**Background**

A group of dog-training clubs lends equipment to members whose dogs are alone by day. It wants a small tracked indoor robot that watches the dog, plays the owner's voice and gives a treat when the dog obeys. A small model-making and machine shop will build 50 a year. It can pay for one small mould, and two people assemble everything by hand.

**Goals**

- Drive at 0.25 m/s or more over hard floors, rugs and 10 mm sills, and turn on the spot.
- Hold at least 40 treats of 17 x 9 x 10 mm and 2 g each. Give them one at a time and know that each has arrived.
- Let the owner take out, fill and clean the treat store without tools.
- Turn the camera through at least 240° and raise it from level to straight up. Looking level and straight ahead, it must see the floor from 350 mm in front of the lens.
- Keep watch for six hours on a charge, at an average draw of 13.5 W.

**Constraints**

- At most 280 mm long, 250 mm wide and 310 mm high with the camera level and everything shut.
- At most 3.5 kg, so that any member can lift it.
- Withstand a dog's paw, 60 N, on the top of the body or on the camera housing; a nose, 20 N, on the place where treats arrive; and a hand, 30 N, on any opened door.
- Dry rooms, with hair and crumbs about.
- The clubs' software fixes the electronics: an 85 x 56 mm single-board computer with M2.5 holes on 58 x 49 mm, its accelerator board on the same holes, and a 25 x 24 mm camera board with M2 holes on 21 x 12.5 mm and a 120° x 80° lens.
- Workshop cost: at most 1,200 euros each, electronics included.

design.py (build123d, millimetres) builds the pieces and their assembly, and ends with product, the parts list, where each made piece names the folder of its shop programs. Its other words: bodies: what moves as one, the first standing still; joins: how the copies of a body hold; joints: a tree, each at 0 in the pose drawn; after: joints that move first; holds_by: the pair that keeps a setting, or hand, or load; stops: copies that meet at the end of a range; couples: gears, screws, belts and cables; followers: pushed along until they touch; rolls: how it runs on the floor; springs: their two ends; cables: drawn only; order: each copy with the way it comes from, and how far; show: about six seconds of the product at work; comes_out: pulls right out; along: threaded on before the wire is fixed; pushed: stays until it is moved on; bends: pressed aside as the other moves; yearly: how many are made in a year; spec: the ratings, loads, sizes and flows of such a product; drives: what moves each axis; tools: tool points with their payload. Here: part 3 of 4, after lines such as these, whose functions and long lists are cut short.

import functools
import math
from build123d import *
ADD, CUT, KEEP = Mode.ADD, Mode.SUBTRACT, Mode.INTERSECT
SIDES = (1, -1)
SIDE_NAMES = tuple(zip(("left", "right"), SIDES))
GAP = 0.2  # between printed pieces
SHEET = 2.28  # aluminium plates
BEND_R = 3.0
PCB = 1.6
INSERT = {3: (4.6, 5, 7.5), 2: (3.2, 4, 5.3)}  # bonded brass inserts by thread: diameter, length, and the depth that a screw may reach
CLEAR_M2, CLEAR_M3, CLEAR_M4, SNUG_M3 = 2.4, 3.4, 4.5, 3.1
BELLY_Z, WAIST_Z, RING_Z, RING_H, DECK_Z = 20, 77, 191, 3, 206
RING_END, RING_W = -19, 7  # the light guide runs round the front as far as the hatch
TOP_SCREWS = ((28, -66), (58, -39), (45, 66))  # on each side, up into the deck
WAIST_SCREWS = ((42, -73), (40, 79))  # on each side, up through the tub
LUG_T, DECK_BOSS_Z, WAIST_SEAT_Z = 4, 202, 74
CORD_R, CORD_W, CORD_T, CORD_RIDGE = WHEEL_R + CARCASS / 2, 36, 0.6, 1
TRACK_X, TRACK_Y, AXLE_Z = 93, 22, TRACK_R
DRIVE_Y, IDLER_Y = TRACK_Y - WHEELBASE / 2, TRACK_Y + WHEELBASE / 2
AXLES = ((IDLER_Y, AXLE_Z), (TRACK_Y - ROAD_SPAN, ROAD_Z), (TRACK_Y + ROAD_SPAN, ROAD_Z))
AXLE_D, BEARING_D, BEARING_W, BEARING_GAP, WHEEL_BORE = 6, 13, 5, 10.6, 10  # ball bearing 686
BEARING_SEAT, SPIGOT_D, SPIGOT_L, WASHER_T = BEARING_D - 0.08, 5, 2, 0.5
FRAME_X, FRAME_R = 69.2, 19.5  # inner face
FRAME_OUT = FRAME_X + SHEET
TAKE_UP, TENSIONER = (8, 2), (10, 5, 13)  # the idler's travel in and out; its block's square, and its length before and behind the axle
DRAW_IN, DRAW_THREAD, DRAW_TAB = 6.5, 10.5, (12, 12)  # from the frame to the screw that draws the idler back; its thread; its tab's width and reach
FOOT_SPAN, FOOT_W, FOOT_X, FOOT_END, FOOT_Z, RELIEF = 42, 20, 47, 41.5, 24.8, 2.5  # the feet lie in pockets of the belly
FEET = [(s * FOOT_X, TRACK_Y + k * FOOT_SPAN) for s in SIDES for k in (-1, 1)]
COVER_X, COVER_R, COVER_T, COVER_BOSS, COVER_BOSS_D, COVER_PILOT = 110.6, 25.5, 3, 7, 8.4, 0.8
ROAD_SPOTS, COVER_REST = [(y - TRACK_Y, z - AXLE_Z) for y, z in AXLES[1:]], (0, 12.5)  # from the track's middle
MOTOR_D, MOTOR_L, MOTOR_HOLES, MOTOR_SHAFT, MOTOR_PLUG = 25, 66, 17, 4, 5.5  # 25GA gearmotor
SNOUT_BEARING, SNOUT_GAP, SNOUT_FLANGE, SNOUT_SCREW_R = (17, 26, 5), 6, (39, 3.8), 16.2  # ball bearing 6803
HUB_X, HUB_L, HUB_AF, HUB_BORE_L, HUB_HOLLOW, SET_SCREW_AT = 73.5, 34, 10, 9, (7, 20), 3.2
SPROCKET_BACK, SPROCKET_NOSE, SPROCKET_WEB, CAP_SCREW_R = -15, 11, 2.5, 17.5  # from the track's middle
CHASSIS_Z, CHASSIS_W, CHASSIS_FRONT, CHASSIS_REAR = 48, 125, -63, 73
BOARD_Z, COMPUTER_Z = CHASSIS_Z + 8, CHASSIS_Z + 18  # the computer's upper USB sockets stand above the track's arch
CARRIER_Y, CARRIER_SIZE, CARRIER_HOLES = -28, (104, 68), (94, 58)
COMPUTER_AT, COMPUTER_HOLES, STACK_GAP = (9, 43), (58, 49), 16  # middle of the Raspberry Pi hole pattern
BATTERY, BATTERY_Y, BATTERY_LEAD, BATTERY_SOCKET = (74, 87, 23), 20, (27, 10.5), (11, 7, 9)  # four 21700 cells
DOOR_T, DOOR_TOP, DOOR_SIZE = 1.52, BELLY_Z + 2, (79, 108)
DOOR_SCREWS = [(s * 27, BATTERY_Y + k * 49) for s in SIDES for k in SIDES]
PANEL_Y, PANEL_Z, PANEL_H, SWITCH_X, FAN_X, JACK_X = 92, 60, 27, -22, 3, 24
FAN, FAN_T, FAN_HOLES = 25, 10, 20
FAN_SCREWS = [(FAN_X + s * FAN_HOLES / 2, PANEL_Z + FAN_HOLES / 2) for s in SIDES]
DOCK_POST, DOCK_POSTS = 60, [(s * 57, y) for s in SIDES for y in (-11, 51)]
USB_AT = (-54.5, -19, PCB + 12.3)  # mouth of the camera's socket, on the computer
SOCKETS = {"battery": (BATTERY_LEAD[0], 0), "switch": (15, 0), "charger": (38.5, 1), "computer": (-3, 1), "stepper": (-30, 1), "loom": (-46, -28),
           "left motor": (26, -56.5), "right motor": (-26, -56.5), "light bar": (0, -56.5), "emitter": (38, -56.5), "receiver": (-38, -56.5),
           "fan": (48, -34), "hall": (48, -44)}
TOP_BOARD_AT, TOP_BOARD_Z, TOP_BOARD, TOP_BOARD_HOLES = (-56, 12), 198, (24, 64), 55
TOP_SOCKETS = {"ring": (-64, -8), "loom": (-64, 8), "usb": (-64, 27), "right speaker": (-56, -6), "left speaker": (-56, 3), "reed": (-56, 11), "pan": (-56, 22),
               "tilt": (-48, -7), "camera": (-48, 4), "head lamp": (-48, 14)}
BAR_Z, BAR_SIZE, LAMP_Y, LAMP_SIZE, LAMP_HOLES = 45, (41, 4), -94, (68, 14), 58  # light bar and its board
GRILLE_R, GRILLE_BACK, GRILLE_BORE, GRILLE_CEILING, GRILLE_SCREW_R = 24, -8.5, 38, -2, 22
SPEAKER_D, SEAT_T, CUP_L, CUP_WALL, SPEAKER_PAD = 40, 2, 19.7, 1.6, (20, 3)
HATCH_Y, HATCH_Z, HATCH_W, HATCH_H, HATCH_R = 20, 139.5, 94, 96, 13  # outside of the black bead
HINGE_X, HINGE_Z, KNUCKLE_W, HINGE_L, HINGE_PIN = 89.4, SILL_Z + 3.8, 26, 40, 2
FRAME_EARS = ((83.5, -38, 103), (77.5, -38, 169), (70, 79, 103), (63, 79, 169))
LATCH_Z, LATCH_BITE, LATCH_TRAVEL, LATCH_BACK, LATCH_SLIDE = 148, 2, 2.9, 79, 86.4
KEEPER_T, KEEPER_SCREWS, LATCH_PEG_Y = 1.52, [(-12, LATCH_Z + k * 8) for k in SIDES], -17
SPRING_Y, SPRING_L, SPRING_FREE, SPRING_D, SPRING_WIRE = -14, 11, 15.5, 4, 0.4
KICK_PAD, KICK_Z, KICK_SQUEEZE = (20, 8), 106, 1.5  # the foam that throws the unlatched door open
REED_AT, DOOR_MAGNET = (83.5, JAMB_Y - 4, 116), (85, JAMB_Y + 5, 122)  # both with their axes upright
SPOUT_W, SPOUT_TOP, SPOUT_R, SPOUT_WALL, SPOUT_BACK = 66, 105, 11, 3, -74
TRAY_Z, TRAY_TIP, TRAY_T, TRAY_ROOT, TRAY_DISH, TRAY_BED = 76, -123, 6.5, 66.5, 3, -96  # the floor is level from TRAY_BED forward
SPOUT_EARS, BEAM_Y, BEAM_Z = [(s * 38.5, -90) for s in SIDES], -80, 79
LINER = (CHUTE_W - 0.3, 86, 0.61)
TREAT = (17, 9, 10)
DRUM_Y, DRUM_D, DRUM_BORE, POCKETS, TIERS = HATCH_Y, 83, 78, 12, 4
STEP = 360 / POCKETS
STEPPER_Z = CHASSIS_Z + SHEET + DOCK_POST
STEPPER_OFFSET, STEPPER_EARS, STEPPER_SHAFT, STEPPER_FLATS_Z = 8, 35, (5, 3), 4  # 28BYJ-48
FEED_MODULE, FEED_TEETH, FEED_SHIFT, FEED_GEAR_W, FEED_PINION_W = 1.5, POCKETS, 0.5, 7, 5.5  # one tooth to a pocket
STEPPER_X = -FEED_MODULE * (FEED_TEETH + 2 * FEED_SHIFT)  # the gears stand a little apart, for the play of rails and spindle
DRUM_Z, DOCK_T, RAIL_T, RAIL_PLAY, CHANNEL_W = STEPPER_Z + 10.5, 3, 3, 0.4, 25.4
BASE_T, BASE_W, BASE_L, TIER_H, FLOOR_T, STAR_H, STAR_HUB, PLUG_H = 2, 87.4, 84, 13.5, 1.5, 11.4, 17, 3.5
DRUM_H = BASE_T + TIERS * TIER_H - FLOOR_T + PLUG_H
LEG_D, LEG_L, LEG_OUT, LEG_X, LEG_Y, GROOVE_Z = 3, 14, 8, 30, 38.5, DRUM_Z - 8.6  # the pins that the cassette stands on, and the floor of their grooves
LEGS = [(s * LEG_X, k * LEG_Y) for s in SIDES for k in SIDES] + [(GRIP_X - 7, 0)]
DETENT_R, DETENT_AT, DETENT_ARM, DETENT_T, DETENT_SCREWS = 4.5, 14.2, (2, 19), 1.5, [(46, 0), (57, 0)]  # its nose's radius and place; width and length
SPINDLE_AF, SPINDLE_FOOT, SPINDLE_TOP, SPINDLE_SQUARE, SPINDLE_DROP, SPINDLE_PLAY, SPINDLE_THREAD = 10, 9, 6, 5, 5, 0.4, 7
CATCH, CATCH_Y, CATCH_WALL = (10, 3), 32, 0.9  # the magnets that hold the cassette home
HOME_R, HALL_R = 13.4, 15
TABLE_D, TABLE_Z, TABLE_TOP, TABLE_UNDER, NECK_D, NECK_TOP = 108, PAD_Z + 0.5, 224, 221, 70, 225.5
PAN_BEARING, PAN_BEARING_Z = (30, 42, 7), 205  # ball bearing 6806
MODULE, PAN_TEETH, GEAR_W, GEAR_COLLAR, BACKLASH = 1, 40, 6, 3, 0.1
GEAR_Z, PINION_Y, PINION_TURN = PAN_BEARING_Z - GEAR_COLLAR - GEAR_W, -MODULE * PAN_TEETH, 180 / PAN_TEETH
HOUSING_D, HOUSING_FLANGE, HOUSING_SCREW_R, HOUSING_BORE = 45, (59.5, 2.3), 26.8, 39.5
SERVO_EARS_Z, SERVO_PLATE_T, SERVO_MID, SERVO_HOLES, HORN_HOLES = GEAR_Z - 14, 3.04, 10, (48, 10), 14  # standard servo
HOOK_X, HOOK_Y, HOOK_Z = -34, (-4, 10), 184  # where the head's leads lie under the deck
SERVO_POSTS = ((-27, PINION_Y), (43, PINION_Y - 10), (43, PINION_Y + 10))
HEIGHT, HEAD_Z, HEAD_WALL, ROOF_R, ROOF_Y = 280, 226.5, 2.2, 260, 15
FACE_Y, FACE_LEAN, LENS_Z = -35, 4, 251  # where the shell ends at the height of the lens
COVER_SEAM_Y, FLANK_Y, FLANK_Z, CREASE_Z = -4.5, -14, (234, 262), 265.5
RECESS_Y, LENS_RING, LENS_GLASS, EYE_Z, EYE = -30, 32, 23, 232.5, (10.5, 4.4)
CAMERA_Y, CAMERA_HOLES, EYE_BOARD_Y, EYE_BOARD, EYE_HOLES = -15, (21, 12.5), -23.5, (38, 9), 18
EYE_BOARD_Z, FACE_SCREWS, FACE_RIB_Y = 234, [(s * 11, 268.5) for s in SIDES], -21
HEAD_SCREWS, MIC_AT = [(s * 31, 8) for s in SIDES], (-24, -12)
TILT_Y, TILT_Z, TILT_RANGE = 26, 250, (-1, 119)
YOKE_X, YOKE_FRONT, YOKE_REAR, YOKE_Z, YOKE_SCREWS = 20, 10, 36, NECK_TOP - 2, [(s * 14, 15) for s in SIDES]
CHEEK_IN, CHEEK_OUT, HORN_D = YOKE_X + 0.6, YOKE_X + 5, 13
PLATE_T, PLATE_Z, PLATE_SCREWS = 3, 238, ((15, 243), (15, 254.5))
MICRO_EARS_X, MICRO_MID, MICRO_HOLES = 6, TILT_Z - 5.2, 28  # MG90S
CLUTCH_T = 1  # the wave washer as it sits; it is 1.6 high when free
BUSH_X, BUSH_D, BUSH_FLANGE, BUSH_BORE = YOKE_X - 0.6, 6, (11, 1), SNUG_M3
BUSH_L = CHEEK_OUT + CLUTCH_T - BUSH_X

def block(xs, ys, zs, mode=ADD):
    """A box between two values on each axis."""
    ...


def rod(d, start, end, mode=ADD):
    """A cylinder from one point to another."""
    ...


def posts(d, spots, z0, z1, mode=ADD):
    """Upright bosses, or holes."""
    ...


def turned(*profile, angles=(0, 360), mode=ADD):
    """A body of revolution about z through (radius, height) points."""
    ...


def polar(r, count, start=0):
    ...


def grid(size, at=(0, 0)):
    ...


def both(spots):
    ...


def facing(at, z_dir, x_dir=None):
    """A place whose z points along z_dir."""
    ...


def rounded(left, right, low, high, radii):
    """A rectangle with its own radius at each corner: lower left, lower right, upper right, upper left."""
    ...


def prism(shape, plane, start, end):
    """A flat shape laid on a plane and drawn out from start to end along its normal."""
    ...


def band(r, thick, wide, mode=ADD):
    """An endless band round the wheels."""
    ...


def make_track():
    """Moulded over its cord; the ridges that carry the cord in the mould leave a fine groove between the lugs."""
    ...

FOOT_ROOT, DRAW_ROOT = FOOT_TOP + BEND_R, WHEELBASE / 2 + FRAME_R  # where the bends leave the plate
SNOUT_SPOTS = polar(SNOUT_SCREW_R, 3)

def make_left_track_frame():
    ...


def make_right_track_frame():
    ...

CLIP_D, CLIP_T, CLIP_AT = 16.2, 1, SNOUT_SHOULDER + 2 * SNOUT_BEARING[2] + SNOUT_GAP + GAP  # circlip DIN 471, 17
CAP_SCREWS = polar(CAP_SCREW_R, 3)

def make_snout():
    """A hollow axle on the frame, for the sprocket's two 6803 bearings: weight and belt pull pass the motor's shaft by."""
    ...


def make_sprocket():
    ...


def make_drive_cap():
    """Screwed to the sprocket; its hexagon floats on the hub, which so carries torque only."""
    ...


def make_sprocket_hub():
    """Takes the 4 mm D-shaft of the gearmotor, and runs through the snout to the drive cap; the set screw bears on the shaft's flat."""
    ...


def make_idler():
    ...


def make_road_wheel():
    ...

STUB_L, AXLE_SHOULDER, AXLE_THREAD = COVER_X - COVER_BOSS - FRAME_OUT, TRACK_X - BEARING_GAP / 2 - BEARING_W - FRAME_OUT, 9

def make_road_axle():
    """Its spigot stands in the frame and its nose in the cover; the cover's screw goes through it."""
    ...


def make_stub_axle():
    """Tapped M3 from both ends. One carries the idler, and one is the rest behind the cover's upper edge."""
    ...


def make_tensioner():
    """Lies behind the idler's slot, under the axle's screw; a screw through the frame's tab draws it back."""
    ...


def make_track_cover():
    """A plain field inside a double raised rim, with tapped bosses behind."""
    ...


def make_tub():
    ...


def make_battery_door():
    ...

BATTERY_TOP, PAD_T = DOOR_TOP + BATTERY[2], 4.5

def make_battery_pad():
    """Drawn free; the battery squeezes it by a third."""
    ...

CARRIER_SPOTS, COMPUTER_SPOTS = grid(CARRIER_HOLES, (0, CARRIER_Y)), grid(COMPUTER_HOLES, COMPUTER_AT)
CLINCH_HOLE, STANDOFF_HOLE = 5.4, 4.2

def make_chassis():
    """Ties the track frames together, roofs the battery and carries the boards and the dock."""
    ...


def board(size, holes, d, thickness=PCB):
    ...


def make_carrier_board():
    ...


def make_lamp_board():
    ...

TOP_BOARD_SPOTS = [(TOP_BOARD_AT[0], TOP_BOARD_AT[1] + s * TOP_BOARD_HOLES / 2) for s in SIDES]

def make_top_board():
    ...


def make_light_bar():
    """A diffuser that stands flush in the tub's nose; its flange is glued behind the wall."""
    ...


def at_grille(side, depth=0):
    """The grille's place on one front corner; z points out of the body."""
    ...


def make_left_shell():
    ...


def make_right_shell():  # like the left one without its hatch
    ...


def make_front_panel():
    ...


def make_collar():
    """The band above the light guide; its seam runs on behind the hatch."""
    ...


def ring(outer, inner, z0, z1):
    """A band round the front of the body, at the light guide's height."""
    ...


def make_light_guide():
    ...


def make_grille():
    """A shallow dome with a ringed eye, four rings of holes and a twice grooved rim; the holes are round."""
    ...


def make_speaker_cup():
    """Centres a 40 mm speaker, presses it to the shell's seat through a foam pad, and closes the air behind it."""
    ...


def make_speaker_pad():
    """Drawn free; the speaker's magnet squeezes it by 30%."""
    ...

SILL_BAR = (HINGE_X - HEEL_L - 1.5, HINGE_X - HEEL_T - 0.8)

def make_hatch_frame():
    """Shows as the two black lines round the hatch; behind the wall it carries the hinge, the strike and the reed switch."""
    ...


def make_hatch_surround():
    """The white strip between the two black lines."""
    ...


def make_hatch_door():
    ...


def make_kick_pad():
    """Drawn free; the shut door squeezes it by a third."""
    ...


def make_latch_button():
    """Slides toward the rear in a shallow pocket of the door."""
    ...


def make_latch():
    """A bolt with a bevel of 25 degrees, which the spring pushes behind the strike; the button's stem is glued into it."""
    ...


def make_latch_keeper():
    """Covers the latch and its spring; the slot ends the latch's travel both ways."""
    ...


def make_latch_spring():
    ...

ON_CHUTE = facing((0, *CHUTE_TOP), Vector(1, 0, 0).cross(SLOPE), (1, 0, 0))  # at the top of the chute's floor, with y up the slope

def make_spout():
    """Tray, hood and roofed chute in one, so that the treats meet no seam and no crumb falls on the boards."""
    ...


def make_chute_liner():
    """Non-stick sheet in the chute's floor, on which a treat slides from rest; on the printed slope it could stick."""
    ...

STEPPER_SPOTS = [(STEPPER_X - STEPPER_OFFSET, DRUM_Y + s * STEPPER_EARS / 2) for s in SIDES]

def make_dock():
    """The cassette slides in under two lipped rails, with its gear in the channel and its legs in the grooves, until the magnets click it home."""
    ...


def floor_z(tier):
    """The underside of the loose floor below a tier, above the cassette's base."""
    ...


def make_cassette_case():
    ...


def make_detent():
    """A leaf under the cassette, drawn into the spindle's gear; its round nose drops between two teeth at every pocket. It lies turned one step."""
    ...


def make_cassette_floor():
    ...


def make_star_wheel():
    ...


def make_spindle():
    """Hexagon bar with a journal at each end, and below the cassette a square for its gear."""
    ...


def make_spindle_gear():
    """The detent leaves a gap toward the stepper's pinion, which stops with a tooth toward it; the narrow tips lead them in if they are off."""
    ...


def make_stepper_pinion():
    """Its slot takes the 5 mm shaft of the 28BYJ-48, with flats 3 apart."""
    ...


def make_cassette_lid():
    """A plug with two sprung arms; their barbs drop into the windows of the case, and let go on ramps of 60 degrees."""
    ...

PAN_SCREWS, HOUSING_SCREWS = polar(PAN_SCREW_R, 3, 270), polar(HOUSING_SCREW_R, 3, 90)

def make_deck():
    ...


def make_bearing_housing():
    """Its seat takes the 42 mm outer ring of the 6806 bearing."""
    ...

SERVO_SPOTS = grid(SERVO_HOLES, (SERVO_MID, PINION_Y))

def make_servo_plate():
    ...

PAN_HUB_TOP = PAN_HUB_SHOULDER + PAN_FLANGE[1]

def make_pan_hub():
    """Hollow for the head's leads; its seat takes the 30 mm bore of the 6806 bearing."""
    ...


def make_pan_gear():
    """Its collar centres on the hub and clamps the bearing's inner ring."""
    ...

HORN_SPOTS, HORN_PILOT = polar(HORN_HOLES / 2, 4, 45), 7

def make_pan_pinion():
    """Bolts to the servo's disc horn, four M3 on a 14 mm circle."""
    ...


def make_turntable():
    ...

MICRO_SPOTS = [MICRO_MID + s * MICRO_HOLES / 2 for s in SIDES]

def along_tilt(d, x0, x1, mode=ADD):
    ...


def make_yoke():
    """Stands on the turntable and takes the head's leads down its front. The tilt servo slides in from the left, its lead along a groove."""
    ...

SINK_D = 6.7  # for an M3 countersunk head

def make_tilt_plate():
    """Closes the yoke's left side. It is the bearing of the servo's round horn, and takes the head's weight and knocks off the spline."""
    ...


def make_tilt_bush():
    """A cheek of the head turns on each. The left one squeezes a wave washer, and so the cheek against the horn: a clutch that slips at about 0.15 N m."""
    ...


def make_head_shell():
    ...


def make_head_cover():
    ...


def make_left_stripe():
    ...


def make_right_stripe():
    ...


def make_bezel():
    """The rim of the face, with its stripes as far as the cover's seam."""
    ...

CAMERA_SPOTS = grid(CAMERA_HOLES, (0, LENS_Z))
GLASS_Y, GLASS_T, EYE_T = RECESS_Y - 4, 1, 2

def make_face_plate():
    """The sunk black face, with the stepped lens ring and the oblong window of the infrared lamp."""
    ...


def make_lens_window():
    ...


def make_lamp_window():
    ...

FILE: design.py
def make_head_board():
    return board(EYE_BOARD, both([(EYE_HOLES / 2, 0)]), CLEAR_M2)


# Bought parts, modelled simply

HEADS = {"TAPPING": {2.2: (4.2, 1.8), 2.9: (5.5, 2.4)}, "ISO7045": {2.5: (5, 2.1), 3: (5.6, 2.4)}, "ISO7380": {3: (5.7, 1.65), 4: (7.6, 2.2)},
         "ISO4762": {2: (3.8, 2), 3: (5.5, 3)}, "ISO10642": {3: (SINK_D, 1.85)}}


def hexagon(across, z0, z1, mode=ADD):
    with BuildSketch(Plane.XY.offset(z0)) as shape:
        RegularPolygon(across / 2, 6, major_radius=False)
    extrude(shape.sketch, z1 - z0, mode=mode)

@functools.cache
def screw(name):
    """A standard screw by its name, such as ISO7380 M3x6."""
    kind, size = name.split()
    d, length = map(float, size.lstrip("M").split("x"))
    across, high = HEADS[kind][d]
    point, taper = (0.1 * d, 0.8 * d) if kind == "TAPPING" else (0.38 * d, 0.12 * d)
    crown, side = {"ISO4762": (0.46, 0.9), "ISO7380": (0.25, 0.25)}.get(kind, (0.32, 0.5))
    top = 0 if kind == "ISO10642" else high
    head = ((d / 2, 0), (across / 2, 0), (across / 2, side * high), (crown * across, high)) if top else ((d / 2, -high), (across / 2, 0))
    with BuildPart() as part:
        turned((0, -length), (point, -length), (d / 2, taper - length), *head, (0, top))
        if kind in ("ISO4762", "ISO7380", "ISO10642"):
            hexagon(0.75 * d if kind == "ISO4762" else 0.63 * d, top - 0.6 * high, top, CUT)
        else:
            with Locations((0, 0, high)), PolarLocations(0, 2, angular_range=180):
                Box(0.5 * across, 0.2 * d, high, mode=CUT)
    return part.part


def tube(outside, bore, z0, z1):
    """Spacers and, without a bore, pins and magnets."""
    with BuildPart() as part:
        turned((bore / 2, z0), (outside / 2, z0), (outside / 2, z1), (bore / 2, z1))
    return part.part


def race(outside, bore, width, seat):
    """A bearing's ring, chamfered at the diameter that it is seated on."""
    with BuildPart() as part:
        add(tube(outside, bore, 0, width))
        chamfer(part.edges().filter_by(GeomType.CIRCLE).filter_by(lambda edge: abs(2 * edge.radius - seat) < 0.01), 0.25)
    return part.part


def nut(across, d, high):
    """Nuts and hexagon standoffs."""
    with BuildPart() as part:
        hexagon(across, 0, high)
        posts(d, [(0, 0)], 0, high, CUT)
    return part.part


def make_track_cord():
    with BuildPart() as part:
        band(CORD_R, CORD_T, CORD_W)
    return part.part


def make_circlip():
    with BuildPart() as part:
        turned((CLIP_D / 2, 0), (9.9, 0), (9.9, CLIP_T), (CLIP_D / 2, CLIP_T), angles=(10, 350))
    return part.part


def make_set_screw():
    with BuildPart() as part:
        turned((0, -4), (1.1, -4), (1.5, -3.6), (1.5, 0), (0, 0))
        hexagon(1.5, -1.5, 0, CUT)
    return part.part


def make_clinch_nut():
    with BuildPart() as part:
        turned((2, -0.9), (CLINCH_HOLE / 2, -0.9), (CLINCH_HOLE / 2, 0), (3.95, 0), (3.95, 2), (2, 2))
    return part.part


MOTOR_SPOTS = polar(MOTOR_HOLES / 2, 2, 90)


def make_gearmotor():
    """25GA: gearbox, motor and Hall encoder; two M3 holes 17 apart in its face."""
    r = MOTOR_D / 2
    with BuildPart() as part:
        turned((0, -MOTOR_L), (r - 1, -MOTOR_L), (r - 1, 9 - MOTOR_L), (r - 0.3, 9 - MOTOR_L), (r - 0.3, -23), (r, -23), (r, 0), (3.5, 0), (3.5, 2.5),
               (2.03, 2.5), (2.03, -6), (0, -6))
        posts(3, MOTOR_SPOTS, -5.5, 0, CUT)
    return part.part


def make_gearmotor_shaft():
    with BuildPart() as part:
        turned((0, -6), (2, -6), (2, 11.7), (1.7, 12), (0, 12))
        block((-2, 2), (1.5, 2), (4, 12), CUT)
    return part.part


def make_pan_servo():
    """Standard servo, 40 x 20, with its shaft on z and the top of its ears at z = 0."""
    with BuildPart() as part:
        block((SERVO_MID - 20, SERVO_MID + 20), (-10, 10), (-29.5, 7.5))
        block((SERVO_MID - 27.5, SERVO_MID + 27.5), (-9, 9), (-2.5, 0))
        posts(13, [(0, 0)], 7.5, 9)
        posts(6, [(0, 0)], 4, 9, CUT)
        posts(CLEAR_M3, grid(SERVO_HOLES, (SERVO_MID, 0)), -2.5, 0, CUT)
    return part.part


HORN_TOP = GEAR_Z - SERVO_EARS_Z


def make_pan_horn():
    """The servo's spline with its metal disc horn."""
    with BuildPart() as part:
        turned((0, 4), (2.95, 4), (2.95, 9.3), (4.4, 9.3), (4.4, HORN_TOP - 3), (10, HORN_TOP - 3), (10, HORN_TOP), (HORN_PILOT / 2 - 0.03, HORN_TOP),
               (HORN_PILOT / 2 - 0.03, HORN_TOP + 2), (0, HORN_TOP + 2))
        posts(3, HORN_SPOTS, HORN_TOP - 3, HORN_TOP, CUT)
    return part.part


def make_tilt_servo():
    """MG90S, drawn in its place."""
    with BuildPart() as part:
        block((-10, 12.5), (TILT_Y - 6.1, TILT_Y + 6.1), (MICRO_MID - 11.4, MICRO_MID + 11.4))
        block((MICRO_EARS_X, MICRO_EARS_X + 2), (TILT_Y - 6.1, TILT_Y + 6.1), (MICRO_MID - 16.1, MICRO_MID + 16.1))
        along_tilt(11.8, 12.5, 16)
        along_tilt(4.9, 12, 16, CUT)
        for z in MICRO_SPOTS:
            rod(CLEAR_M2, (MICRO_EARS_X, TILT_Y, z), (MICRO_EARS_X + 2, TILT_Y, z), CUT)
    return part.part


HORN_THREAD = 13.5


def make_tilt_horn():
    """The servo's spline with its round metal horn."""
    with BuildPart() as part:
        along_tilt(HORN_D - 0.1, YOKE_X - PLATE_T + 0.1, CHEEK_IN)
        along_tilt(4.8, 12, BUSH_X)
        along_tilt(BUSH_D + 0.1, BUSH_X, CHEEK_IN, CUT)
        along_tilt(2.5, HORN_THREAD, BUSH_X, CUT)
    return part.part


def make_stepper():
    """28BYJ-48, with its shaft on z and its face at z = 0."""
    with BuildPart() as part:
        posts(28, [(0, STEPPER_OFFSET)], -19, 0)
        block((-7.3, 7.3), (STEPPER_OFFSET, STEPPER_OFFSET + 17), (-17, -0.5))
        with BuildSketch():
            with Locations((0, STEPPER_OFFSET)):
                SlotCenterToCenter(STEPPER_EARS, 7)
        extrude(amount=-0.8)
        posts(9, [(0, 0)], 0, 1.5)
        posts(5.06, [(0, 0)], -4, 1.5, CUT)
        posts(3.6, both([(STEPPER_EARS / 2, STEPPER_OFFSET)]), -0.8, 0, CUT)
    return part.part


def make_stepper_shaft():
    with BuildPart() as part:
        posts(STEPPER_SHAFT[0], [(0, 0)], -4, 10)
        for s in SIDES:
            block((-3, 3), (s * STEPPER_SHAFT[1] / 2, s * 3), (STEPPER_FLATS_Z, 10), CUT)
    return part.part


def make_battery():
    with BuildPart() as part:
        Box(*BATTERY, align=(Align.CENTER, Align.CENTER, Align.MIN))
        fillet(part.edges().filter_by(Axis.X), 8)
        with Locations((BATTERY_LEAD[0], BATTERY_LEAD[1] - BATTERY_Y, BATTERY[2])):  # its keyed socket
            Box(*BATTERY_SOCKET, align=(Align.CENTER, Align.CENTER, Align.MIN))
    return part.part


def make_computer():
    """Raspberry Pi 5 with its cooler, about the middle of its holes; the USB and network sockets face -x."""
    with BuildPart() as part:
        add(prism(rounded(-52.5, 32.5, -28, 28, (3, 3, 3, 3)), Plane.XY, 0, PCB))
        posts(2.7, grid(COMPUTER_HOLES), 0, PCB, CUT)
        for y, w, h in ((-19, 14.5, 16), (-1, 14.5, 16), (17.8, 16, 13.5)):
            block((USB_AT[0], -36), (y - w / 2, y + w / 2), (PCB, PCB + h))
        with Locations(USB_AT):
            block((0, 9), (-6, 6), (-2.23, 2.23), CUT)  # between the springs that grip the plug
        block((-25.4, 25.4), (-27, -22), (PCB, PCB + 8.5))
        block((-25, 30), (-19, 19), (PCB, PCB + 4))
        block((-25, 5), (-15, 15), (PCB, PCB + 12))
        posts(27, [(-10, 0)], PCB + 6, PCB + 12, CUT)
        with Locations((18, 0, PCB + 7)), GridLocations(0, 4, 1, 10):
            Box(24, 1.2, 8)
    return part.part


USB_BODY = 23


def make_usb_plug():
    """USB-A, about the mouth of its socket."""
    with BuildPart() as part:
        block((-USB_BODY, -3), (-8, 8), (-4, 4))
        fillet(part.edges().filter_by(Axis.X), 2)
        block((-3, 9), (-6, 6), (-2.25, 2.25))
    return part.part


def make_accelerator():
    with BuildPart() as part:
        add(prism(rounded(-32.5, 32.5, -28, 28, (3, 3, 3, 3)), Plane.XY, 0, PCB))
        posts(2.7, grid(COMPUTER_HOLES), 0, PCB, CUT)
        block((-8.5, 8.5), (-8.5, 8.5), (PCB, PCB + 2.5))
        block((27, 32), (-6, 6), (PCB, PCB + 2))
        block((-25.4, 25.4), (-27, -22), (8.5 - STACK_GAP, PCB + 3.5))
    return part.part


def make_camera():
    """A 25 x 24 board with an M12 lens; z points along the view."""
    with BuildPart() as part:
        block((-12.5, 12.5), (-12, 12), (-PCB, 0))
        posts(CLEAR_M2, grid(CAMERA_HOLES), -PCB, 0, CUT)
        block((-7.5, 7.5), (-7.5, 7.5), (0, 4))
        front = CAMERA_Y - RECESS_Y + 0.3
        turned((0, 4), (6, 4), (6, front - 4), (7, front - 4), (7, front), (5, front), (3.5, front + 0.9), (0, front + 1.5))
        block((-4, 4), (-12, -9), (-PCB - 3, -PCB))
    return part.part


def make_speaker():
    r = SPEAKER_D / 2
    with BuildPart() as part:
        turned((0, -2.5), (5, -3.5), (r - 3, -0.4), (r - 3, 0), (r, 0), (r, -2.5), (r - 2, -2.5), (11, -9), (11, -16), (0, -16))
    return part.part


def make_switch():
    with BuildPart() as part:
        block((-9.5, 9.5), (-6.35, 6.35), (-11, 0))
        block((-10.5, 10.5), (-7.5, 7.5), (0, 2))
        with BuildSketch(Plane.XZ):
            Polygon((-8.3, 2), (8.3, 2), (8.3, 5), (0, 3.1), (-8.3, 3.1), align=None)
        extrude(amount=5, both=True)
        for s in SIDES:
            block((s * 3.1, s * 3.9), (-2.4, 2.4), (-17, -11))
    return part.part


def make_fan():
    with BuildPart() as part:
        with BuildSketch():
            RectangleRounded(FAN, FAN, 2)
            Circle(FAN / 2 - 0.8, mode=CUT)
            Circle(6.5)
            with PolarLocations(9, 5):
                Rectangle(6, 0.8)
            with GridLocations(FAN_HOLES, FAN_HOLES, 2, 2):
                Circle(1.4, mode=CUT)
        extrude(amount=FAN_T)
    return part.part


def make_charge_socket():
    with BuildPart() as part:
        turned((0, -13), (3.25, -13), (3.25, -8), (4, -8), (4, 0), (5, 0), (5, 2), (2.8, 2), (2.8, -7), (1, -7), (1, 1), (0, 1))
    return part.part


def make_beam_part():
    """A 3 mm emitter or phototransistor."""
    with BuildPart() as part:
        turned((0, 0), (1.9, 0), (1.9, 1), (1.5, 1), (1.5, 3.7), (1, 4.8), (0, 5.2))
        for s in SIDES:
            block((s, s * 1.5), (-0.25, 0.25), (-4, 0))
    return part.part


def make_hall_switch():
    with BuildPart() as part:
        block((-2, 2), (-2.1, 2.1), (0, 1.6))
    return part.part


def make_led_strip():
    with BuildPart() as part:
        ring(RING_W + 0.05, RING_W + 1.4, 0.15, RING_H - 0.15)
    return part.part


def make_treat():
    with BuildPart() as part:
        Box(*TREAT, align=(Align.CENTER, Align.CENTER, Align.MIN))
        fillet(part.edges(), 1.6)
    return part.part


# Places

UP, DOWN, LEFT, RIGHT, FRONT, REAR = (0, 0, 1), (0, 0, -1), (1, 0, 0), (-1, 0, 0), (0, -1, 0), (0, 1, 0)
FLIP = Rot(180, 0, 0)


def outboard(side, x, y=TRACK_Y, z=AXLE_Z):
    """A place on one track unit, x from the robot's middle."""
    return facing((side * x, y, z), (side, 0, 0), (0, side, 0))


def aft(x, y=TRACK_Y, z=AXLE_Z):
    """A place on each track unit, with its x toward the rear on both."""
    return [facing((s * x, y, z), (s, 0, 0), REAR) for s in SIDES]


def on_axles(x, axles=AXLES):
    return [outboard(s, x, y, z) for s in SIDES for y, z in axles]


def round_sprockets(x, spots):
    return [place * Pos(*spot) for place in aft(x, DRIVE_Y) for spot in spots]


def level(spots, z, way=UP):
    return [facing((x, y, z), way, LEFT) for x, y in spots]


def upright(spots, y, way):
    return [facing((x, y, z), way, LEFT) for x, z in spots]


BEARING_PLACES = [place * Pos(0, 0, z) for place in on_axles(TRACK_X) for z in (-BEARING_GAP / 2 - BEARING_W, BEARING_GAP / 2)]
SNOUT_PLACES = [place * Pos(0, 0, z) for place in aft(TRACK_X, DRIVE_Y) for z in (-SNOUT_GAP / 2 - SNOUT_BEARING[2], SNOUT_GAP / 2)]
REST = (TRACK_Y + COVER_REST[0], AXLE_Z + COVER_REST[1])
DRAW_SPOTS, DRAW_Y = both([(FRAME_X - DRAW_IN, AXLE_Z)]), TRACK_Y + DRAW_ROOT + BEND_R
DRUM, HAT_Z, SEAT = Pos(0, DRUM_Y, DRUM_Z), COMPUTER_Z + PCB + STACK_GAP, GRILLE_BACK - SEAT_T
SPINDLE, STEPPER, USB = DRUM * Rot(0, 0, STEP / 2), Pos(STEPPER_X, DRUM_Y, STEPPER_Z), Pos(*COMPUTER_AT, COMPUTER_Z) * Pos(*USB_AT)


def catches(way):
    """The magnets of the cassette (1) or of the dock (-1)."""
    return [DRUM * facing((way * CATCH_WALL - BASE_L / 2, s * CATCH_Y, BASE_T + CATCH[0] / 2), (way, 0, 0)) for s in SIDES]


# Screws: name, standard, places
SCREWS = {
    "Motor screw": ("ISO7380 M3x6", [outboard(s, FRAME_OUT, DRIVE_Y) * Pos(*spot) for s in SIDES for spot in MOTOR_SPOTS]),
    "Snout screw": ("ISO7380 M3x6", round_sprockets(FRAME_OUT + SNOUT_FLANGE[1], SNOUT_SPOTS)),
    "Sprocket screw": ("TAPPING 2.9x9.5", round_sprockets(TRACK_X + SPROCKET_NOSE + SHEET, CAP_SCREWS)),
    "Idler screw": ("ISO7380 M3x6", aft(FRAME_OUT + STUB_L + WASHER_T, IDLER_Y)),
    "Axle bolt": ("ISO7045 M3x20", [place * FLIP for place in aft(FRAME_X - TENSIONER[0], IDLER_Y)]),
    "Draw screw": ("ISO7045 M3x20", upright(DRAW_SPOTS, DRAW_Y + SHEET, REAR)),
    "Rest screw": ("ISO7045 M3x8", [place * FLIP for place in aft(FRAME_X - WASHER_T, *REST)]),
    "Cover screw": ("ISO4762 M3x40", [place * FLIP for place in on_axles(FRAME_X - WASHER_T, AXLES[1:])]),
    "Foot screw": ("ISO7380 M4x30", level(FEET, FOOT_Z - SHEET, DOWN)),
    "Door screw": ("ISO7380 M3x6", level(DOOR_SCREWS, DOOR_TOP - DOOR_T, DOWN)),
    "Lamp screw": ("ISO4762 M2x6", upright(both([(LAMP_HOLES / 2, BAR_Z)]), LAMP_Y + PCB, REAR)),
    "Fan screw": ("ISO7045 M2.5x16", upright(FAN_SCREWS, PANEL_Y, REAR)),
    "Carrier screw": ("ISO7380 M3x6", level(CARRIER_SPOTS, BOARD_Z + PCB)),
    "Stack screw": ("ISO7045 M2.5x25", level(COMPUTER_SPOTS, HAT_Z + PCB)),
    "Post screw": ("ISO7045 M3x8", level(DOCK_POSTS, CHASSIS_Z, DOWN)),
    "Dock screw": ("ISO7045 M3x10", level(DOCK_POSTS, STEPPER_Z + 5)),
    "Stepper screw": ("TAPPING 2.9x9.5", level(STEPPER_SPOTS, STEPPER_Z - 0.8, DOWN)),
    "Spindle screw": ("ISO7380 M3x6", level([(0, DRUM_Y)], DRUM_Z - SPINDLE_DROP - WASHER_T, DOWN)),
    "Detent screw": ("TAPPING 2.9x6.5", [DRUM * place for place in level(DETENT_SCREWS, -DETENT_T, DOWN)]),
    "Spout screw": ("ISO7045 M3x8", level(SPOUT_EARS, TRAY_Z)),
    "Waist screw": ("ISO7045 M3x8", level(both(WAIST_SCREWS), WAIST_SEAT_Z, DOWN)),
    "Top screw": ("ISO7045 M3x20", level(both(TOP_SCREWS), RING_Z - LUG_T, DOWN)),
    "Top board screw": ("ISO7380 M3x6", level(TOP_BOARD_SPOTS, TOP_BOARD_Z, DOWN)),
    "Grille screw": ("ISO4762 M2x25", [at_grille(s, SEAT - CUP_L) * Pos(*spot) * FLIP for s in SIDES for spot in polar(GRILLE_SCREW_R, 2, 90)]),
    "Hatch screw": ("ISO4762 M2x6", [facing((x - 2, y, z), RIGHT) for x, y, z in FRAME_EARS]),
    "Keeper screw": ("ISO4762 M2x6", [facing((LATCH_BACK - GAP - KEEPER_T, y, z), RIGHT) for y, z in KEEPER_SCREWS]),
    "Housing screw": ("ISO7045 M3x8", level(HOUSING_SCREWS, PAN_BEARING_Z - HOUSING_FLANGE[1], DOWN)),
    "Pan screw": ("ISO7045 M3x25", level(PAN_SCREWS, GEAR_Z, DOWN)),
    "Servo plate screw": ("ISO7045 M3x8", level(SERVO_POSTS, SERVO_EARS_Z, DOWN)),
    "Pan servo screw": ("ISO7380 M3x6", level(SERVO_SPOTS, SERVO_EARS_Z - 2.5, DOWN)),
    "Pinion screw": ("ISO7045 M3x10", [Pos(0, PINION_Y) * Rot(0, 0, PINION_TURN) * place for place in level(HORN_SPOTS, GEAR_Z + GEAR_W)]),
    "Yoke screw": ("ISO7045 M3x8", level(YOKE_SCREWS, TABLE_UNDER, DOWN)),
    "Tilt servo screw": ("TAPPING 2.2x6.5", [facing((MICRO_EARS_X + 2, TILT_Y, MICRO_SPOTS[0]), LEFT)]),
    "Tilt plate screw": ("ISO10642 M3x8", [facing((YOKE_X, y, z), LEFT) for y, z in PLATE_SCREWS]),
    "Horn screw": ("ISO7045 M2.5x12", [facing((BUSH_X + BUSH_L + BUSH_FLANGE[1], TILT_Y, TILT_Z), LEFT)]),
    "Bush screw": ("ISO7045 M3x12", [facing((-BUSH_X - BUSH_L - BUSH_FLANGE[1], TILT_Y, TILT_Z), RIGHT)]),
    "Head screw": ("ISO4762 M2x6", level(HEAD_SCREWS, FLANK_Z[0] - 3, DOWN)),
    "Face screw": ("ISO4762 M2x6", upright(FACE_SCREWS, FACE_RIB_Y + 2, REAR)),
    "Camera screw": ("ISO4762 M2x6", upright(CAMERA_SPOTS, CAMERA_Y + PCB, REAR)),
    "Head board screw": ("ISO4762 M2x6", upright(both([(EYE_HOLES / 2, EYE_BOARD_Z)]), EYE_BOARD_Y + PCB, REAR)),
}
# The screws that go into inserts, by thread: what each clamps before its insert begins, and the pieces that hold the inserts
INSERTED = {
    3: {"Door screw": (DOOR_T, "Tub"), "Spout screw": (SPOUT_WALL, "Tub"), "Waist screw": (WAIST_Z - WAIST_SEAT_Z, "Left shell", "Right shell"),
        "Top screw": (DECK_BOSS_Z - RING_Z + LUG_T, "Deck"), "Top board screw": (PCB, "Deck"), "Housing screw": (HOUSING_FLANGE[1], "Deck"),
        "Servo plate screw": (SERVO_PLATE_T, "Deck"), "Pan screw": (PAN_HUB_TOP, "Turntable"), "Yoke screw": (YOKE_Z - TABLE_UNDER, "Yoke"),
        "Tilt plate screw": (PLATE_T, "Yoke"), "Bush screw": (BUSH_L + BUSH_FLANGE[1], "Yoke")},
    2: {"Lamp screw": (PCB, "Tub"), "Hatch screw": (2, "Left shell"), "Keeper screw": (KEEPER_T, "Hatch door"), "Head screw": (3 - GAP, "Head cover"),
        "Face screw": (2, "Face plate"), "Camera screw": (PCB, "Face plate"), "Head board screw": (PCB, "Face plate")},
}
WASHERS = [*aft(FRAME_OUT + STUB_L, IDLER_Y), *aft(FRAME_X - WASHER_T, *REST), *on_axles(FRAME_X - WASHER_T, AXLES[1:])]


def inserts(size):
    """The place of each insert's mouth, and the piece that it is bonded into."""
    return [(place * Pos(0, 0, -grip), hosts[k * len(hosts) // len(SCREWS[name][1])])
            for name, (grip, *hosts) in INSERTED[size].items() for k, place in enumerate(SCREWS[name][1])]


def insert_copies(size):
    return copies(tube(INSERT[size][0], size, -INSERT[size][1], 0), [place for place, _ in inserts(size)])


def copies(shape, places):
    return [place * shape for place in places]


def screws(name):
    return copies(screw(SCREWS[name][0]), SCREWS[name][1])


if __name__ == "__main__":
    beam_part = make_beam_part()
    assembly = Compound(children=[
        Location() * make_tub(),  # Tub-1
        outboard(1, FRAME_X) * make_left_track_frame(),  # Left track frame-1
        outboard(-1, FRAME_X) * make_right_track_frame(),  # Right track frame-1
        *copies(make_gearmotor(), [outboard(s, FRAME_X, DRIVE_Y) for s in SIDES]),  # Gearmotor
        *copies(make_gearmotor_shaft(), [outboard(s, FRAME_X, DRIVE_Y) for s in SIDES]),  # Gearmotor shaft
        *copies(make_sprocket_hub(), [outboard(s, HUB_X, DRIVE_Y) for s in SIDES]),  # Sprocket hub
        *copies(make_set_screw(), [facing((s * (HUB_X + SET_SCREW_AT), DRIVE_Y, AXLE_Z + 5.5), UP) for s in SIDES]),  # Set screw
        *copies(make_snout(), aft(FRAME_OUT, DRIVE_Y)),  # Snout
        *copies(race(19.9, SNOUT_BEARING[0], SNOUT_BEARING[2], SNOUT_BEARING[0]), SNOUT_PLACES),  # Sprocket bearing inner
        *copies(race(SNOUT_BEARING[1], 20.4, SNOUT_BEARING[2], SNOUT_BEARING[1]), SNOUT_PLACES),  # Sprocket bearing outer
        *copies(make_circlip(), aft(FRAME_OUT + CLIP_AT + 0.05, DRIVE_Y)),  # Circlip
        *copies(make_sprocket(), aft(TRACK_X, DRIVE_Y)),  # Sprocket
        *copies(make_drive_cap(), aft(TRACK_X + SPROCKET_NOSE, DRIVE_Y)),  # Drive cap
        *copies(make_idler(), [outboard(s, TRACK_X, *AXLES[0]) for s in SIDES]),  # Idler
        *copies(make_road_wheel(), [outboard(s, TRACK_X, *axle) for s in SIDES for axle in AXLES[1:]]),  # Road wheel
        *copies(race(8.2, AXLE_D, BEARING_W, AXLE_D), BEARING_PLACES),  # Wheel bearing inner
        *copies(race(BEARING_D, 8.7, BEARING_W, BEARING_D), BEARING_PLACES),  # Wheel bearing outer
        *copies(make_stub_axle(), on_axles(FRAME_OUT, (AXLES[0], REST))),  # Stub axle
        *copies(make_road_axle(), on_axles(FRAME_OUT, AXLES[1:])),  # Road axle
        *copies(tube(7, 3.2, 0, WASHER_T), WASHERS),  # Axle washer
        *copies(make_tensioner(), aft(FRAME_X, IDLER_Y)),  # Tensioner
        *copies(nut(5.5, 3, 2.4), upright(DRAW_SPOTS, DRAW_Y, FRONT)),  # Draw nut
        *copies(make_track(), aft(TRACK_X)),  # Track
        *copies(make_track_cord(), aft(TRACK_X)),  # Track cord
        *copies(make_track_cover(), [outboard(s, COVER_X) for s in SIDES]),  # Track cover
        Pos(0, 0, CHASSIS_Z) * make_chassis(),  # Chassis-1
        *copies(make_clinch_nut(), level(FEET, CHASSIS_Z + SHEET)),  # Clinch nut
        *copies(tube(STANDOFF_HOLE, 3, 0, BOARD_Z - CHASSIS_Z), level(CARRIER_SPOTS, CHASSIS_Z)),  # Carrier standoff
        *copies(tube(STANDOFF_HOLE, 2.5, 0, COMPUTER_Z - CHASSIS_Z), level(COMPUTER_SPOTS, CHASSIS_Z)),  # Computer standoff
        Pos(0, CARRIER_Y, BOARD_Z) * make_carrier_board(),  # Carrier board-1
        Pos(*COMPUTER_AT, COMPUTER_Z) * make_computer(),  # Computer-1
        USB * make_usb_plug(),  # USB plug-1
        *copies(tube(5, 2.7, 0, STACK_GAP), level(COMPUTER_SPOTS, COMPUTER_Z + PCB)),  # Stack spacer
        Pos(*COMPUTER_AT, HAT_Z) * make_accelerator(),  # Accelerator-1
        Pos(0, BATTERY_Y, DOOR_TOP) * make_battery(),  # Battery-1
        Pos(0, BATTERY_Y + 17, CHASSIS_Z - PAD_T) * make_battery_pad(),  # Battery pad-1
        Pos(0, 0, DOOR_TOP - DOOR_T) * make_battery_door(),  # Battery door-1
        facing((SWITCH_X, PANEL_Y, PANEL_Z), REAR, LEFT) * make_switch(),  # Switch-1
        facing((JACK_X, PANEL_Y, PANEL_Z), REAR, LEFT) * make_charge_socket(),  # Charge socket-1
        facing((JACK_X, PANEL_Y - 2, PANEL_Z), FRONT, LEFT) * nut(13, 8, 4),  # Socket nut-1
        facing((FAN_X, PANEL_Y - 2, PANEL_Z), FRONT, LEFT) * make_fan(),  # Fan-1
        *copies(nut(5, 2.5, 2), upright(FAN_SCREWS, PANEL_Y - 2 - FAN_T, FRONT)),  # Fan nut
        Location() * make_light_bar(),  # Light bar-1
        facing((0, LAMP_Y + PCB, BAR_Z), FRONT, LEFT) * make_lamp_board(),  # Lamp board-1
        Location() * make_spout(),  # Spout-1
        ON_CHUTE * Pos(0, -LINER[1] / 2, -LINER[2]) * make_chute_liner(),  # Chute liner-1
        facing((SPOUT_W / 2 + 2.5, BEAM_Y, BEAM_Z), RIGHT, REAR) * beam_part,  # Beam emitter-1
        facing((-SPOUT_W / 2 - 2.5, BEAM_Y, BEAM_Z), LEFT, REAR) * beam_part,  # Beam receiver-1
        Pos(0, -101, TRAY_Z - TRAY_DISH) * make_treat(),  # Treat-1
        *copies(nut(5.5, 3, DOCK_POST), level(DOCK_POSTS, CHASSIS_Z + SHEET)),  # Dock post
        Location() * make_dock(),  # Dock-1
        *copies(tube(CATCH[0], 0, 0, CATCH[1]), catches(-1)),  # Dock magnet
        STEPPER * Rot(0, 0, 90) * make_stepper(),  # Stepper-1
        STEPPER * make_stepper_shaft(),  # Stepper shaft-1
        STEPPER * Pos(0, 0, STEPPER_FLATS_Z) * make_stepper_pinion(),  # Stepper pinion-1
        DRUM * Pos(0, HALL_R, -2) * make_hall_switch(),  # Hall switch-1
        DRUM * make_cassette_case(),  # Cassette case-1
        *copies(tube(CATCH[0], 0, 0, CATCH[1]), catches(1)),  # Cassette magnet

        *copies(tube(LEG_D, 0, 0, LEG_L), [DRUM * place for place in level(LEGS, -LEG_OUT)]),  # Cassette leg
        DRUM * Pos(0, 0, -DETENT_T) * Rot(0, 0, STEP) * make_detent(),  # Detent-1
        SPINDLE * make_spindle(),  # Spindle-1
        SPINDLE * Pos(0, 0, -SPINDLE_PLAY - FEED_GEAR_W) * make_spindle_gear(),  # Spindle gear-1
        DRUM * Pos(0, 0, -SPINDLE_DROP - WASHER_T) * tube(7, 3.2, 0, WASHER_T),  # Spindle washer-1
        *copies(make_star_wheel(), [DRUM * Pos(0, 0, BASE_T + tier * TIER_H) for tier in range(TIERS)]),  # Star wheel
        *copies(make_cassette_floor(), [DRUM * Pos(0, 0, floor_z(tier)) * Rot(0, 0, tier * STEP) for tier in range(1, TIERS)]),  # Cassette floor
        DRUM * Pos(0, HOME_R, BASE_T + 0.8) * tube(4, 0, 0, 2),  # Home magnet-1
        DRUM * Pos(0, 0, DRUM_H) * make_cassette_lid(),  # Cassette lid-1
        Location() * make_left_shell(),  # Left shell-1
        Location() * make_right_shell(),  # Right shell-1
        Location() * make_front_panel(),  # Front panel-1
        Location() * make_collar(),  # Collar-1
        Pos(0, 0, RING_Z) * make_light_guide(),  # Light guide-1
        Pos(0, 0, RING_Z) * make_led_strip(),  # LED strip-1
        *copies(make_grille(), [at_grille(s) for s in SIDES]),  # Grille
        *copies(make_speaker(), [at_grille(s, SEAT) for s in SIDES]),  # Speaker
        *copies(make_speaker_cup(), [at_grille(s, SEAT) for s in SIDES]),  # Speaker cup
        *copies(make_speaker_pad(), [at_grille(s, SEAT - CUP_L + CUP_WALL) for s in SIDES]),  # Speaker pad
        Location() * make_hatch_frame(),  # Hatch frame-1
        Location() * make_hatch_surround(),  # Hatch surround-1
        Location() * make_hatch_door(),  # Hatch door-1
        facing((SILL_BAR[1], HATCH_Y, KICK_Z), LEFT, REAR) * make_kick_pad(),  # Kick pad-1
        facing((HINGE_X, HATCH_Y - HINGE_L / 2, HINGE_Z), REAR) * tube(HINGE_PIN, 0, 0, HINGE_L),  # Hinge pin-1
        Location() * make_latch(),  # Latch-1
        Location() * make_latch_button(),  # Latch button-1
        facing(((LATCH_BACK + LATCH_SLIDE) / 2, SPRING_Y, LATCH_Z), REAR) * make_latch_spring(),  # Latch spring-1
        facing((LATCH_BACK - GAP - KEEPER_T, 0, LATCH_Z), LEFT, REAR) * make_latch_keeper(),  # Latch keeper-1
        Pos(*DOOR_MAGNET) * tube(6, 0, 0, 3),  # Door magnet-1
        Pos(*REED_AT) * tube(4, 0, 0, 15),  # Reed switch-1
        Location() * make_deck(),  # Deck-1
        Pos(*TOP_BOARD_AT, TOP_BOARD_Z + PCB) * FLIP * make_top_board(),  # Top board-1
        Pos(0, 0, PAN_BEARING_Z) * race(33.6, PAN_BEARING[0], PAN_BEARING[2], PAN_BEARING[0]),  # Pan bearing inner-1
        Pos(0, 0, PAN_BEARING_Z) * race(PAN_BEARING[1], 34, PAN_BEARING[2], PAN_BEARING[1]),  # Pan bearing outer-1
        Pos(0, 0, PAN_BEARING_Z) * make_bearing_housing(),  # Bearing housing-1
        Pos(0, 0, GEAR_Z) * make_pan_hub(),  # Pan hub-1
        Pos(0, 0, GEAR_Z) * make_pan_gear(),  # Pan gear-1
        Pos(0, PINION_Y, GEAR_Z) * Rot(0, 0, PINION_TURN) * make_pan_pinion(),  # Pan pinion-1
        Pos(0, 0, SERVO_EARS_Z) * make_servo_plate(),  # Servo plate-1
        Pos(0, PINION_Y, SERVO_EARS_Z) * make_pan_servo(),  # Pan servo-1
        Pos(0, PINION_Y, SERVO_EARS_Z) * Rot(0, 0, PINION_TURN) * make_pan_horn(),  # Pan horn-1
        Location() * make_turntable(),  # Turntable-1
        Location() * make_yoke(),  # Yoke-1
        Location() * make_tilt_servo(),  # Tilt servo-1
        Location() * make_tilt_horn(),  # Tilt horn-1
        facing((YOKE_X - PLATE_T, 0, 0), LEFT, REAR) * make_tilt_plate(),  # Tilt plate-1
        *copies(make_tilt_bush(), [facing((s * BUSH_X, TILT_Y, TILT_Z), (s, 0, 0)) for s in SIDES]),  # Tilt bush
        facing((CHEEK_OUT, TILT_Y, TILT_Z), LEFT) * tube(12, 6.4, 0, CLUTCH_T),  # Clutch washer-1
        Location() * make_head_shell(),  # Head shell-1
        Location() * make_head_cover(),  # Head cover-1
        Location() * make_bezel(),  # Bezel-1
        Location() * make_left_stripe(),  # Left stripe-1
        Location() * make_right_stripe(),  # Right stripe-1
        Location() * make_face_plate(),  # Face plate-1
        facing((0, GLASS_Y, LENS_Z), FRONT, LEFT) * make_lens_window(),  # Lens window-1
        facing((0, RECESS_Y - 0.5, EYE_Z), FRONT, LEFT) * make_lamp_window(),  # Lamp window-1
        facing((0, CAMERA_Y, LENS_Z), FRONT, LEFT) * make_camera(),  # Camera-1
        facing((0, EYE_BOARD_Y + PCB, EYE_BOARD_Z), FRONT, LEFT) * make_head_board(),  # Head board-1
        Pos(*MIC_AT, HEAD_Z + HEAD_WALL) * tube(7.9, 0, 0, 5),  # Microphone-1
        *insert_copies(3),  # M3 insert
        *insert_copies(2),  # M2 insert
        *screws("Motor screw"),  # Motor screw
        *screws("Snout screw"),  # Snout screw
        *screws("Sprocket screw"),  # Sprocket screw
        *screws("Idler screw"),  # Idler screw
        *screws("Axle bolt"),  # Axle bolt
        *screws("Draw screw"),  # Draw screw
        *screws("Rest screw"),  # Rest screw
        *screws("Cover screw"),  # Cover screw
        *screws("Foot screw"),  # Foot screw
        *screws("Door screw"),  # Door screw
        *screws("Lamp screw"),  # Lamp screw
        *screws("Fan screw"),  # Fan screw
        *screws("Carrier screw"),  # Carrier screw
        *screws("Stack screw"),  # Stack screw
        *screws("Post screw"),  # Post screw
        *screws("Dock screw"),  # Dock screw
        *screws("Stepper screw"),  # Stepper screw
        *screws("Spindle screw"),  # Spindle screw
        *screws("Detent screw"),  # Detent screw
        *screws("Spout screw"),  # Spout screw
        *screws("Waist screw"),  # Waist screw
        *screws("Top screw"),  # Top screw
        *screws("Top board screw"),  # Top board screw
        *screws("Grille screw"),  # Grille screw
        *screws("Hatch screw"),  # Hatch screw
        *screws("Keeper screw"),  # Keeper screw
        *screws("Housing screw"),  # Housing screw
        *screws("Pan screw"),  # Pan screw
        *screws("Servo plate screw"),  # Servo plate screw
        *screws("Pan servo screw"),  # Pan servo screw
        *screws("Pinion screw"),  # Pinion screw
        *screws("Yoke screw"),  # Yoke screw
        *screws("Tilt servo screw"),  # Tilt servo screw
        *screws("Tilt plate screw"),  # Tilt plate screw
        *screws("Horn screw"),  # Horn screw
        *screws("Bush screw"),  # Bush screw
        *screws("Head screw"),  # Head screw
        *screws("Face screw"),  # Face screw
        *screws("Camera screw"),  # Camera screw
        *screws("Head board screw"),  # Head board screw
    ])


# The product

def made(material, finish, *names, **more):
    return {name: {"folder": name.lower().replace(" ", "_"), "material": material, "finish": finish, **more} for name in names}


def bought(what, finish, grams, *names, **more):
    return {name: {"bought": what, "finish": finish, "grams": g, **more} for name, g in zip(names, grams)}


def tapped(d, pitch, spots, z0, z1):
    return [{"male": False, "d": d, "pitch": pitch, "from": [x, y, z0], "to": [x, y, z1]} for x, y in spots]


def some(name, *numbers):
    return [f"{name}-{k}" for k in numbers]


def one(*names):
    return [f"{name}-1" for name in names]


def every(name):
    return some(name, *range(1, len(SCREWS[name][1]) + 1))


def put(names, way=None, travel=60, **more):
    return {"put": [names] if isinstance(names, str) else names, **({"from": list(way), "travel": travel} if way else {}), **more}


def drive_in(name, *numbers):
    """The step that drives these screws, or all of that name, along their own axis."""
    kind, places = SCREWS[name]
    way = Plane(places[numbers[0] - 1 if numbers else 0]).z_dir
    return put(some(name, *numbers) if numbers else every(name), [round(v, 4) for v in way], float(kind.split("x")[1]) + 2)


def group(name, *steps):
    return {"group": name, "steps": list(steps)}


def held_inserts(piece):
    """Each insert of a piece, and the way out of its hole."""
    return [(f"M{size} insert-{k}", tuple(round(v, 4) + 0 for v in Plane(place).z_dir))
            for size in INSERT for k, (place, host) in enumerate(inserts(size), 1) if host == piece]


def with_inserts(*pieces):
    return [copy for piece in pieces for copy in (f"{piece}-1", *dict(held_inserts(piece)))]


def bond(piece):
    """The steps that set a piece's inserts, one for each side that they come from."""
    held = held_inserts(piece)
    return [put([copy for copy, own in held if own == way], way, 7) for way in dict.fromkeys(way for _, way in held)]


def bearing(kind, k):
    return [f"{kind} bearing inner-{k}", f"{kind} bearing outer-{k}"]


def track_unit(side):
    """One side's motor, wheels, track and cover, built on its frame."""
    n, out, inside = 1 + (side < 0), (side, 0, 0), (-side, 0, 0)
    name, pair, three = ("left", "right")[n - 1], (2 * n - 1, 2 * n), range(3 * n - 2, 3 * n + 1)
    wheels = [("Sprocket", n, f"Sprocket-{n}"), *zip(["Wheel"] * 3, three, [f"Idler-{n}", *some("Road wheel", *pair)])]
    return [*[group(wheel.lower(), put(wheel), put(bearing(kind, 2 * k - 1), inside, 15), put(bearing(kind, 2 * k), out, 15)) for kind, k, wheel in wheels],
            group(f"{name} belt", put(f"Track cord-{n}"), put(f"Track-{n}", in_place="poured")),
            group(f"{name} track", put(f"{name.title()} track frame-1"), put([f"Gearmotor-{n}", f"Gearmotor shaft-{n}"], inside, 20),
                  drive_in("Motor screw", *pair), put(f"Sprocket hub-{n}", out, 15), put(f"Set screw-{n}", UP, 10),
                  put(f"Snout-{n}", out, 40), drive_in("Snout screw", *three), put(f"@sprocket-{n}", out, 35), put(f"Circlip-{n}", out, 12),
                  put(f"Drive cap-{n}", out, 10), drive_in("Sprocket screw", *three),
                  put(some("Stub axle", *pair) + some("Road axle", *pair), out, 5), put(f"Axle washer-{n + 2}", inside, 5), drive_in("Rest screw", n),
                  put(f"Tensioner-{n}", inside, 15), drive_in("Axle bolt", n), *[put(f"@{wheel.lower()}", out, 35) for _, _, wheel in wheels[1:]],
                  put(f"Axle washer-{n}", out, 10), drive_in("Idler screw", n),
                  put(f"@{name} belt", in_place="wound"),  # an endless belt, laid over its wheels with the idler slid in
                  put(f"Draw nut-{n}", inside, 12), drive_in("Draw screw", n),  # it draws the idler back until the belt is taut; then nut and axle bolt are tightened
                  put(f"Track cover-{n}", out, 15), put(some("Axle washer", *[k + 4 for k in pair]), inside, 5), drive_in("Cover screw", *pair))]


def speaker_steps(side):
    n, out = 1 + (side < 0), [round(v, 4) for v in Plane(at_grille(side)).z_dir]
    inside = [-v for v in out]
    return [put(f"Grille-{n}", out, 15), put(f"Speaker-{n}", inside, 10), group(f"cup {n}", put(f"Speaker cup-{n}"), put(f"Speaker pad-{n}", out, 20)),
            put(f"@cup {n}", inside, 20), drive_in("Grille screw", 2 * n - 1, 2 * n)]


def hinge(name, at, axis, on="frame", **more):
    return {"name": name, "type": "hinge", "on": on, "moves": name, "at": list(at), "axis": list(axis), **more}


def lead(d, colours, across=LEFT, **runs):
    """Cores side by side along the corners given on each body, bent to over three diameters at each; from one body to the next they hang free."""
    cores, marks = colours.split(), []
    offsets = [(k - (len(cores) - 1) / 2) * (d + 0.05) for k in range(len(cores))]
    for body, corners in runs.items():
        points, side = [Vector(corner) for corner in corners], Vector(LEFT if marks else across)
        ways = [(b - a).normalized() for a, b in zip(points, points[1:])]
        marks.append((body, points[0], ways[0], side))
        for corner, u, v in zip(points[1:], ways, ways[1:]):
            angle, pivot = u.get_angle(v), u.cross(v).normalized()
            back = (3.3 * d + offsets[-1] * side.cross(pivot).length) * math.tan(math.radians(angle) / 2)
            marks += [(body, corner - u * back, u, side), (body, corner + v * back, v, side := side.rotate(Axis((0, 0, 0), pivot), angle))]
        marks.append((body, points[-1], ways[-1], side))
    return [{"d": d, "finish": f"{colour} rubber",
             "through": [[body, [round(v, 2) for v in at + side * offset], [round(v, 3) for v in way]] for body, at, way, side in marks]}
            for colour, offset in zip(cores, offsets)]


def plug(socket, height, shift=0):
    """The first two corners of a lead that rises from its socket on the carrier board."""
    x, y = SOCKETS[socket]
    return [(x + shift, y, BOARD_Z + PCB), (x + shift, y, height)]


def to_top(socket, height):
    """The last two corners of a lead that rises to its socket on the top board."""
    return [(*TOP_SOCKETS[socket], height), (*TOP_SOCKETS[socket], TOP_BOARD_Z)]


def head_lead(socket, x):
    """From the top board through the deck's hook, toward the hollow pan hub."""
    z = HOOK_Z + 2
    return [*to_top(socket, z)[::-1], (HOOK_X - 5, x + 3, z), (-20, x + 3, z)]


def from_cup(side, height):
    """The first corners of a speaker's lead."""
    inside, outside = ((at_grille(side, SEAT - depth) * Pos(0, -14)).position for depth in (6.6, CUP_L + 8))
    return [inside, outside, (outside.X, outside.Y, height)]


def up_the_yoke(x):
    """Out of the pan hub, through the turntable and up the front of the yoke."""
    y = YOKE_FRONT + 5
    return [(x, 3, 205), (x, 3, 215.5), (x, y, 222), (x, y, TILT_Z + 4), (x, y - 3, TILT_Z + 7)]


# Each free wheel: body, side, copy, axle, and its number among the axles
WHEELS = [(f"{name} {kind}", s, f"Idler-{n + 1}" if k == 0 else f"Road wheel-{2 * n + k}", AXLES[k], 3 * n + k + 1)
          for n, (name, s) in enumerate(SIDE_NAMES) for k, kind in enumerate(("idler", "front wheel", "rear wheel"))]
SPROCKETS = (("left sprocket", 1, 1), ("right sprocket", -1, 2))
PAIR, SERVO_LEAD = "red black", "red brown orange"
WHITE, BLACK, GOLD, GLOW = "#f1eeea paint", "#1c1c1d paint", "#c9a252 anodised aluminium", "#ffe6b8 plastic"

product = {
    "name": "Tracked dog-training robot",
    "yearly": 50,
    "pieces": {
        **made("resin", WHITE, "Left shell", "Right shell", "Front panel", "Collar", "Hatch surround", "Hatch door"),
        **made("resin", BLACK, "Tub", "Deck", "Turntable", "Head shell", "Head cover", "Hatch frame"),
        **made("resin", "#08080a plastic", "Face plate", "Latch", "Latch button", "Speaker cup"),
        **made("resin", "gold", "Bezel", "Left stripe", "Right stripe"),
        **made("resin", GLOW, "Light bar"),
        **made("acrylic", GLOW, "Light guide"),
        **made("acrylic", "clear", "Lens window"),
        **made("acrylic", "#26262a plastic", "Lamp window"),
        **made("PETG", "#1c1c1d plastic", "Spout", "Sprocket", "Yoke"),
        **made("PETG", "#d9dde0 plastic", "Dock", "Cassette case", "Cassette lid"),
        **made("PETG", "#e08a2c plastic", "Star wheel"),
        **made("acetal (POM)", "#202022 plastic", "Idler", "Road wheel", "Tilt plate"),
        **made("acetal (POM)", "white plastic", "Cassette floor", "Spindle gear", "Pan gear"),
        **made("acetal (POM)", "white plastic", "Detent", flexible=True),
        **made("PA6", "#e8e0c8 plastic", "Pan pinion"),
        **made("rubber EPDM", "black rubber", "Track"),
        **made("foam", "dark grey rubber", "Battery pad", "Speaker pad", "Kick pad"),
        **made("aluminium 5052-H32", "#1c1c1d anodised aluminium", "Left track frame", "Right track frame", "Battery door"),
        **made("aluminium 5052-H32", "aluminium", "Chassis", "Servo plate", "Latch keeper", "Drive cap"),
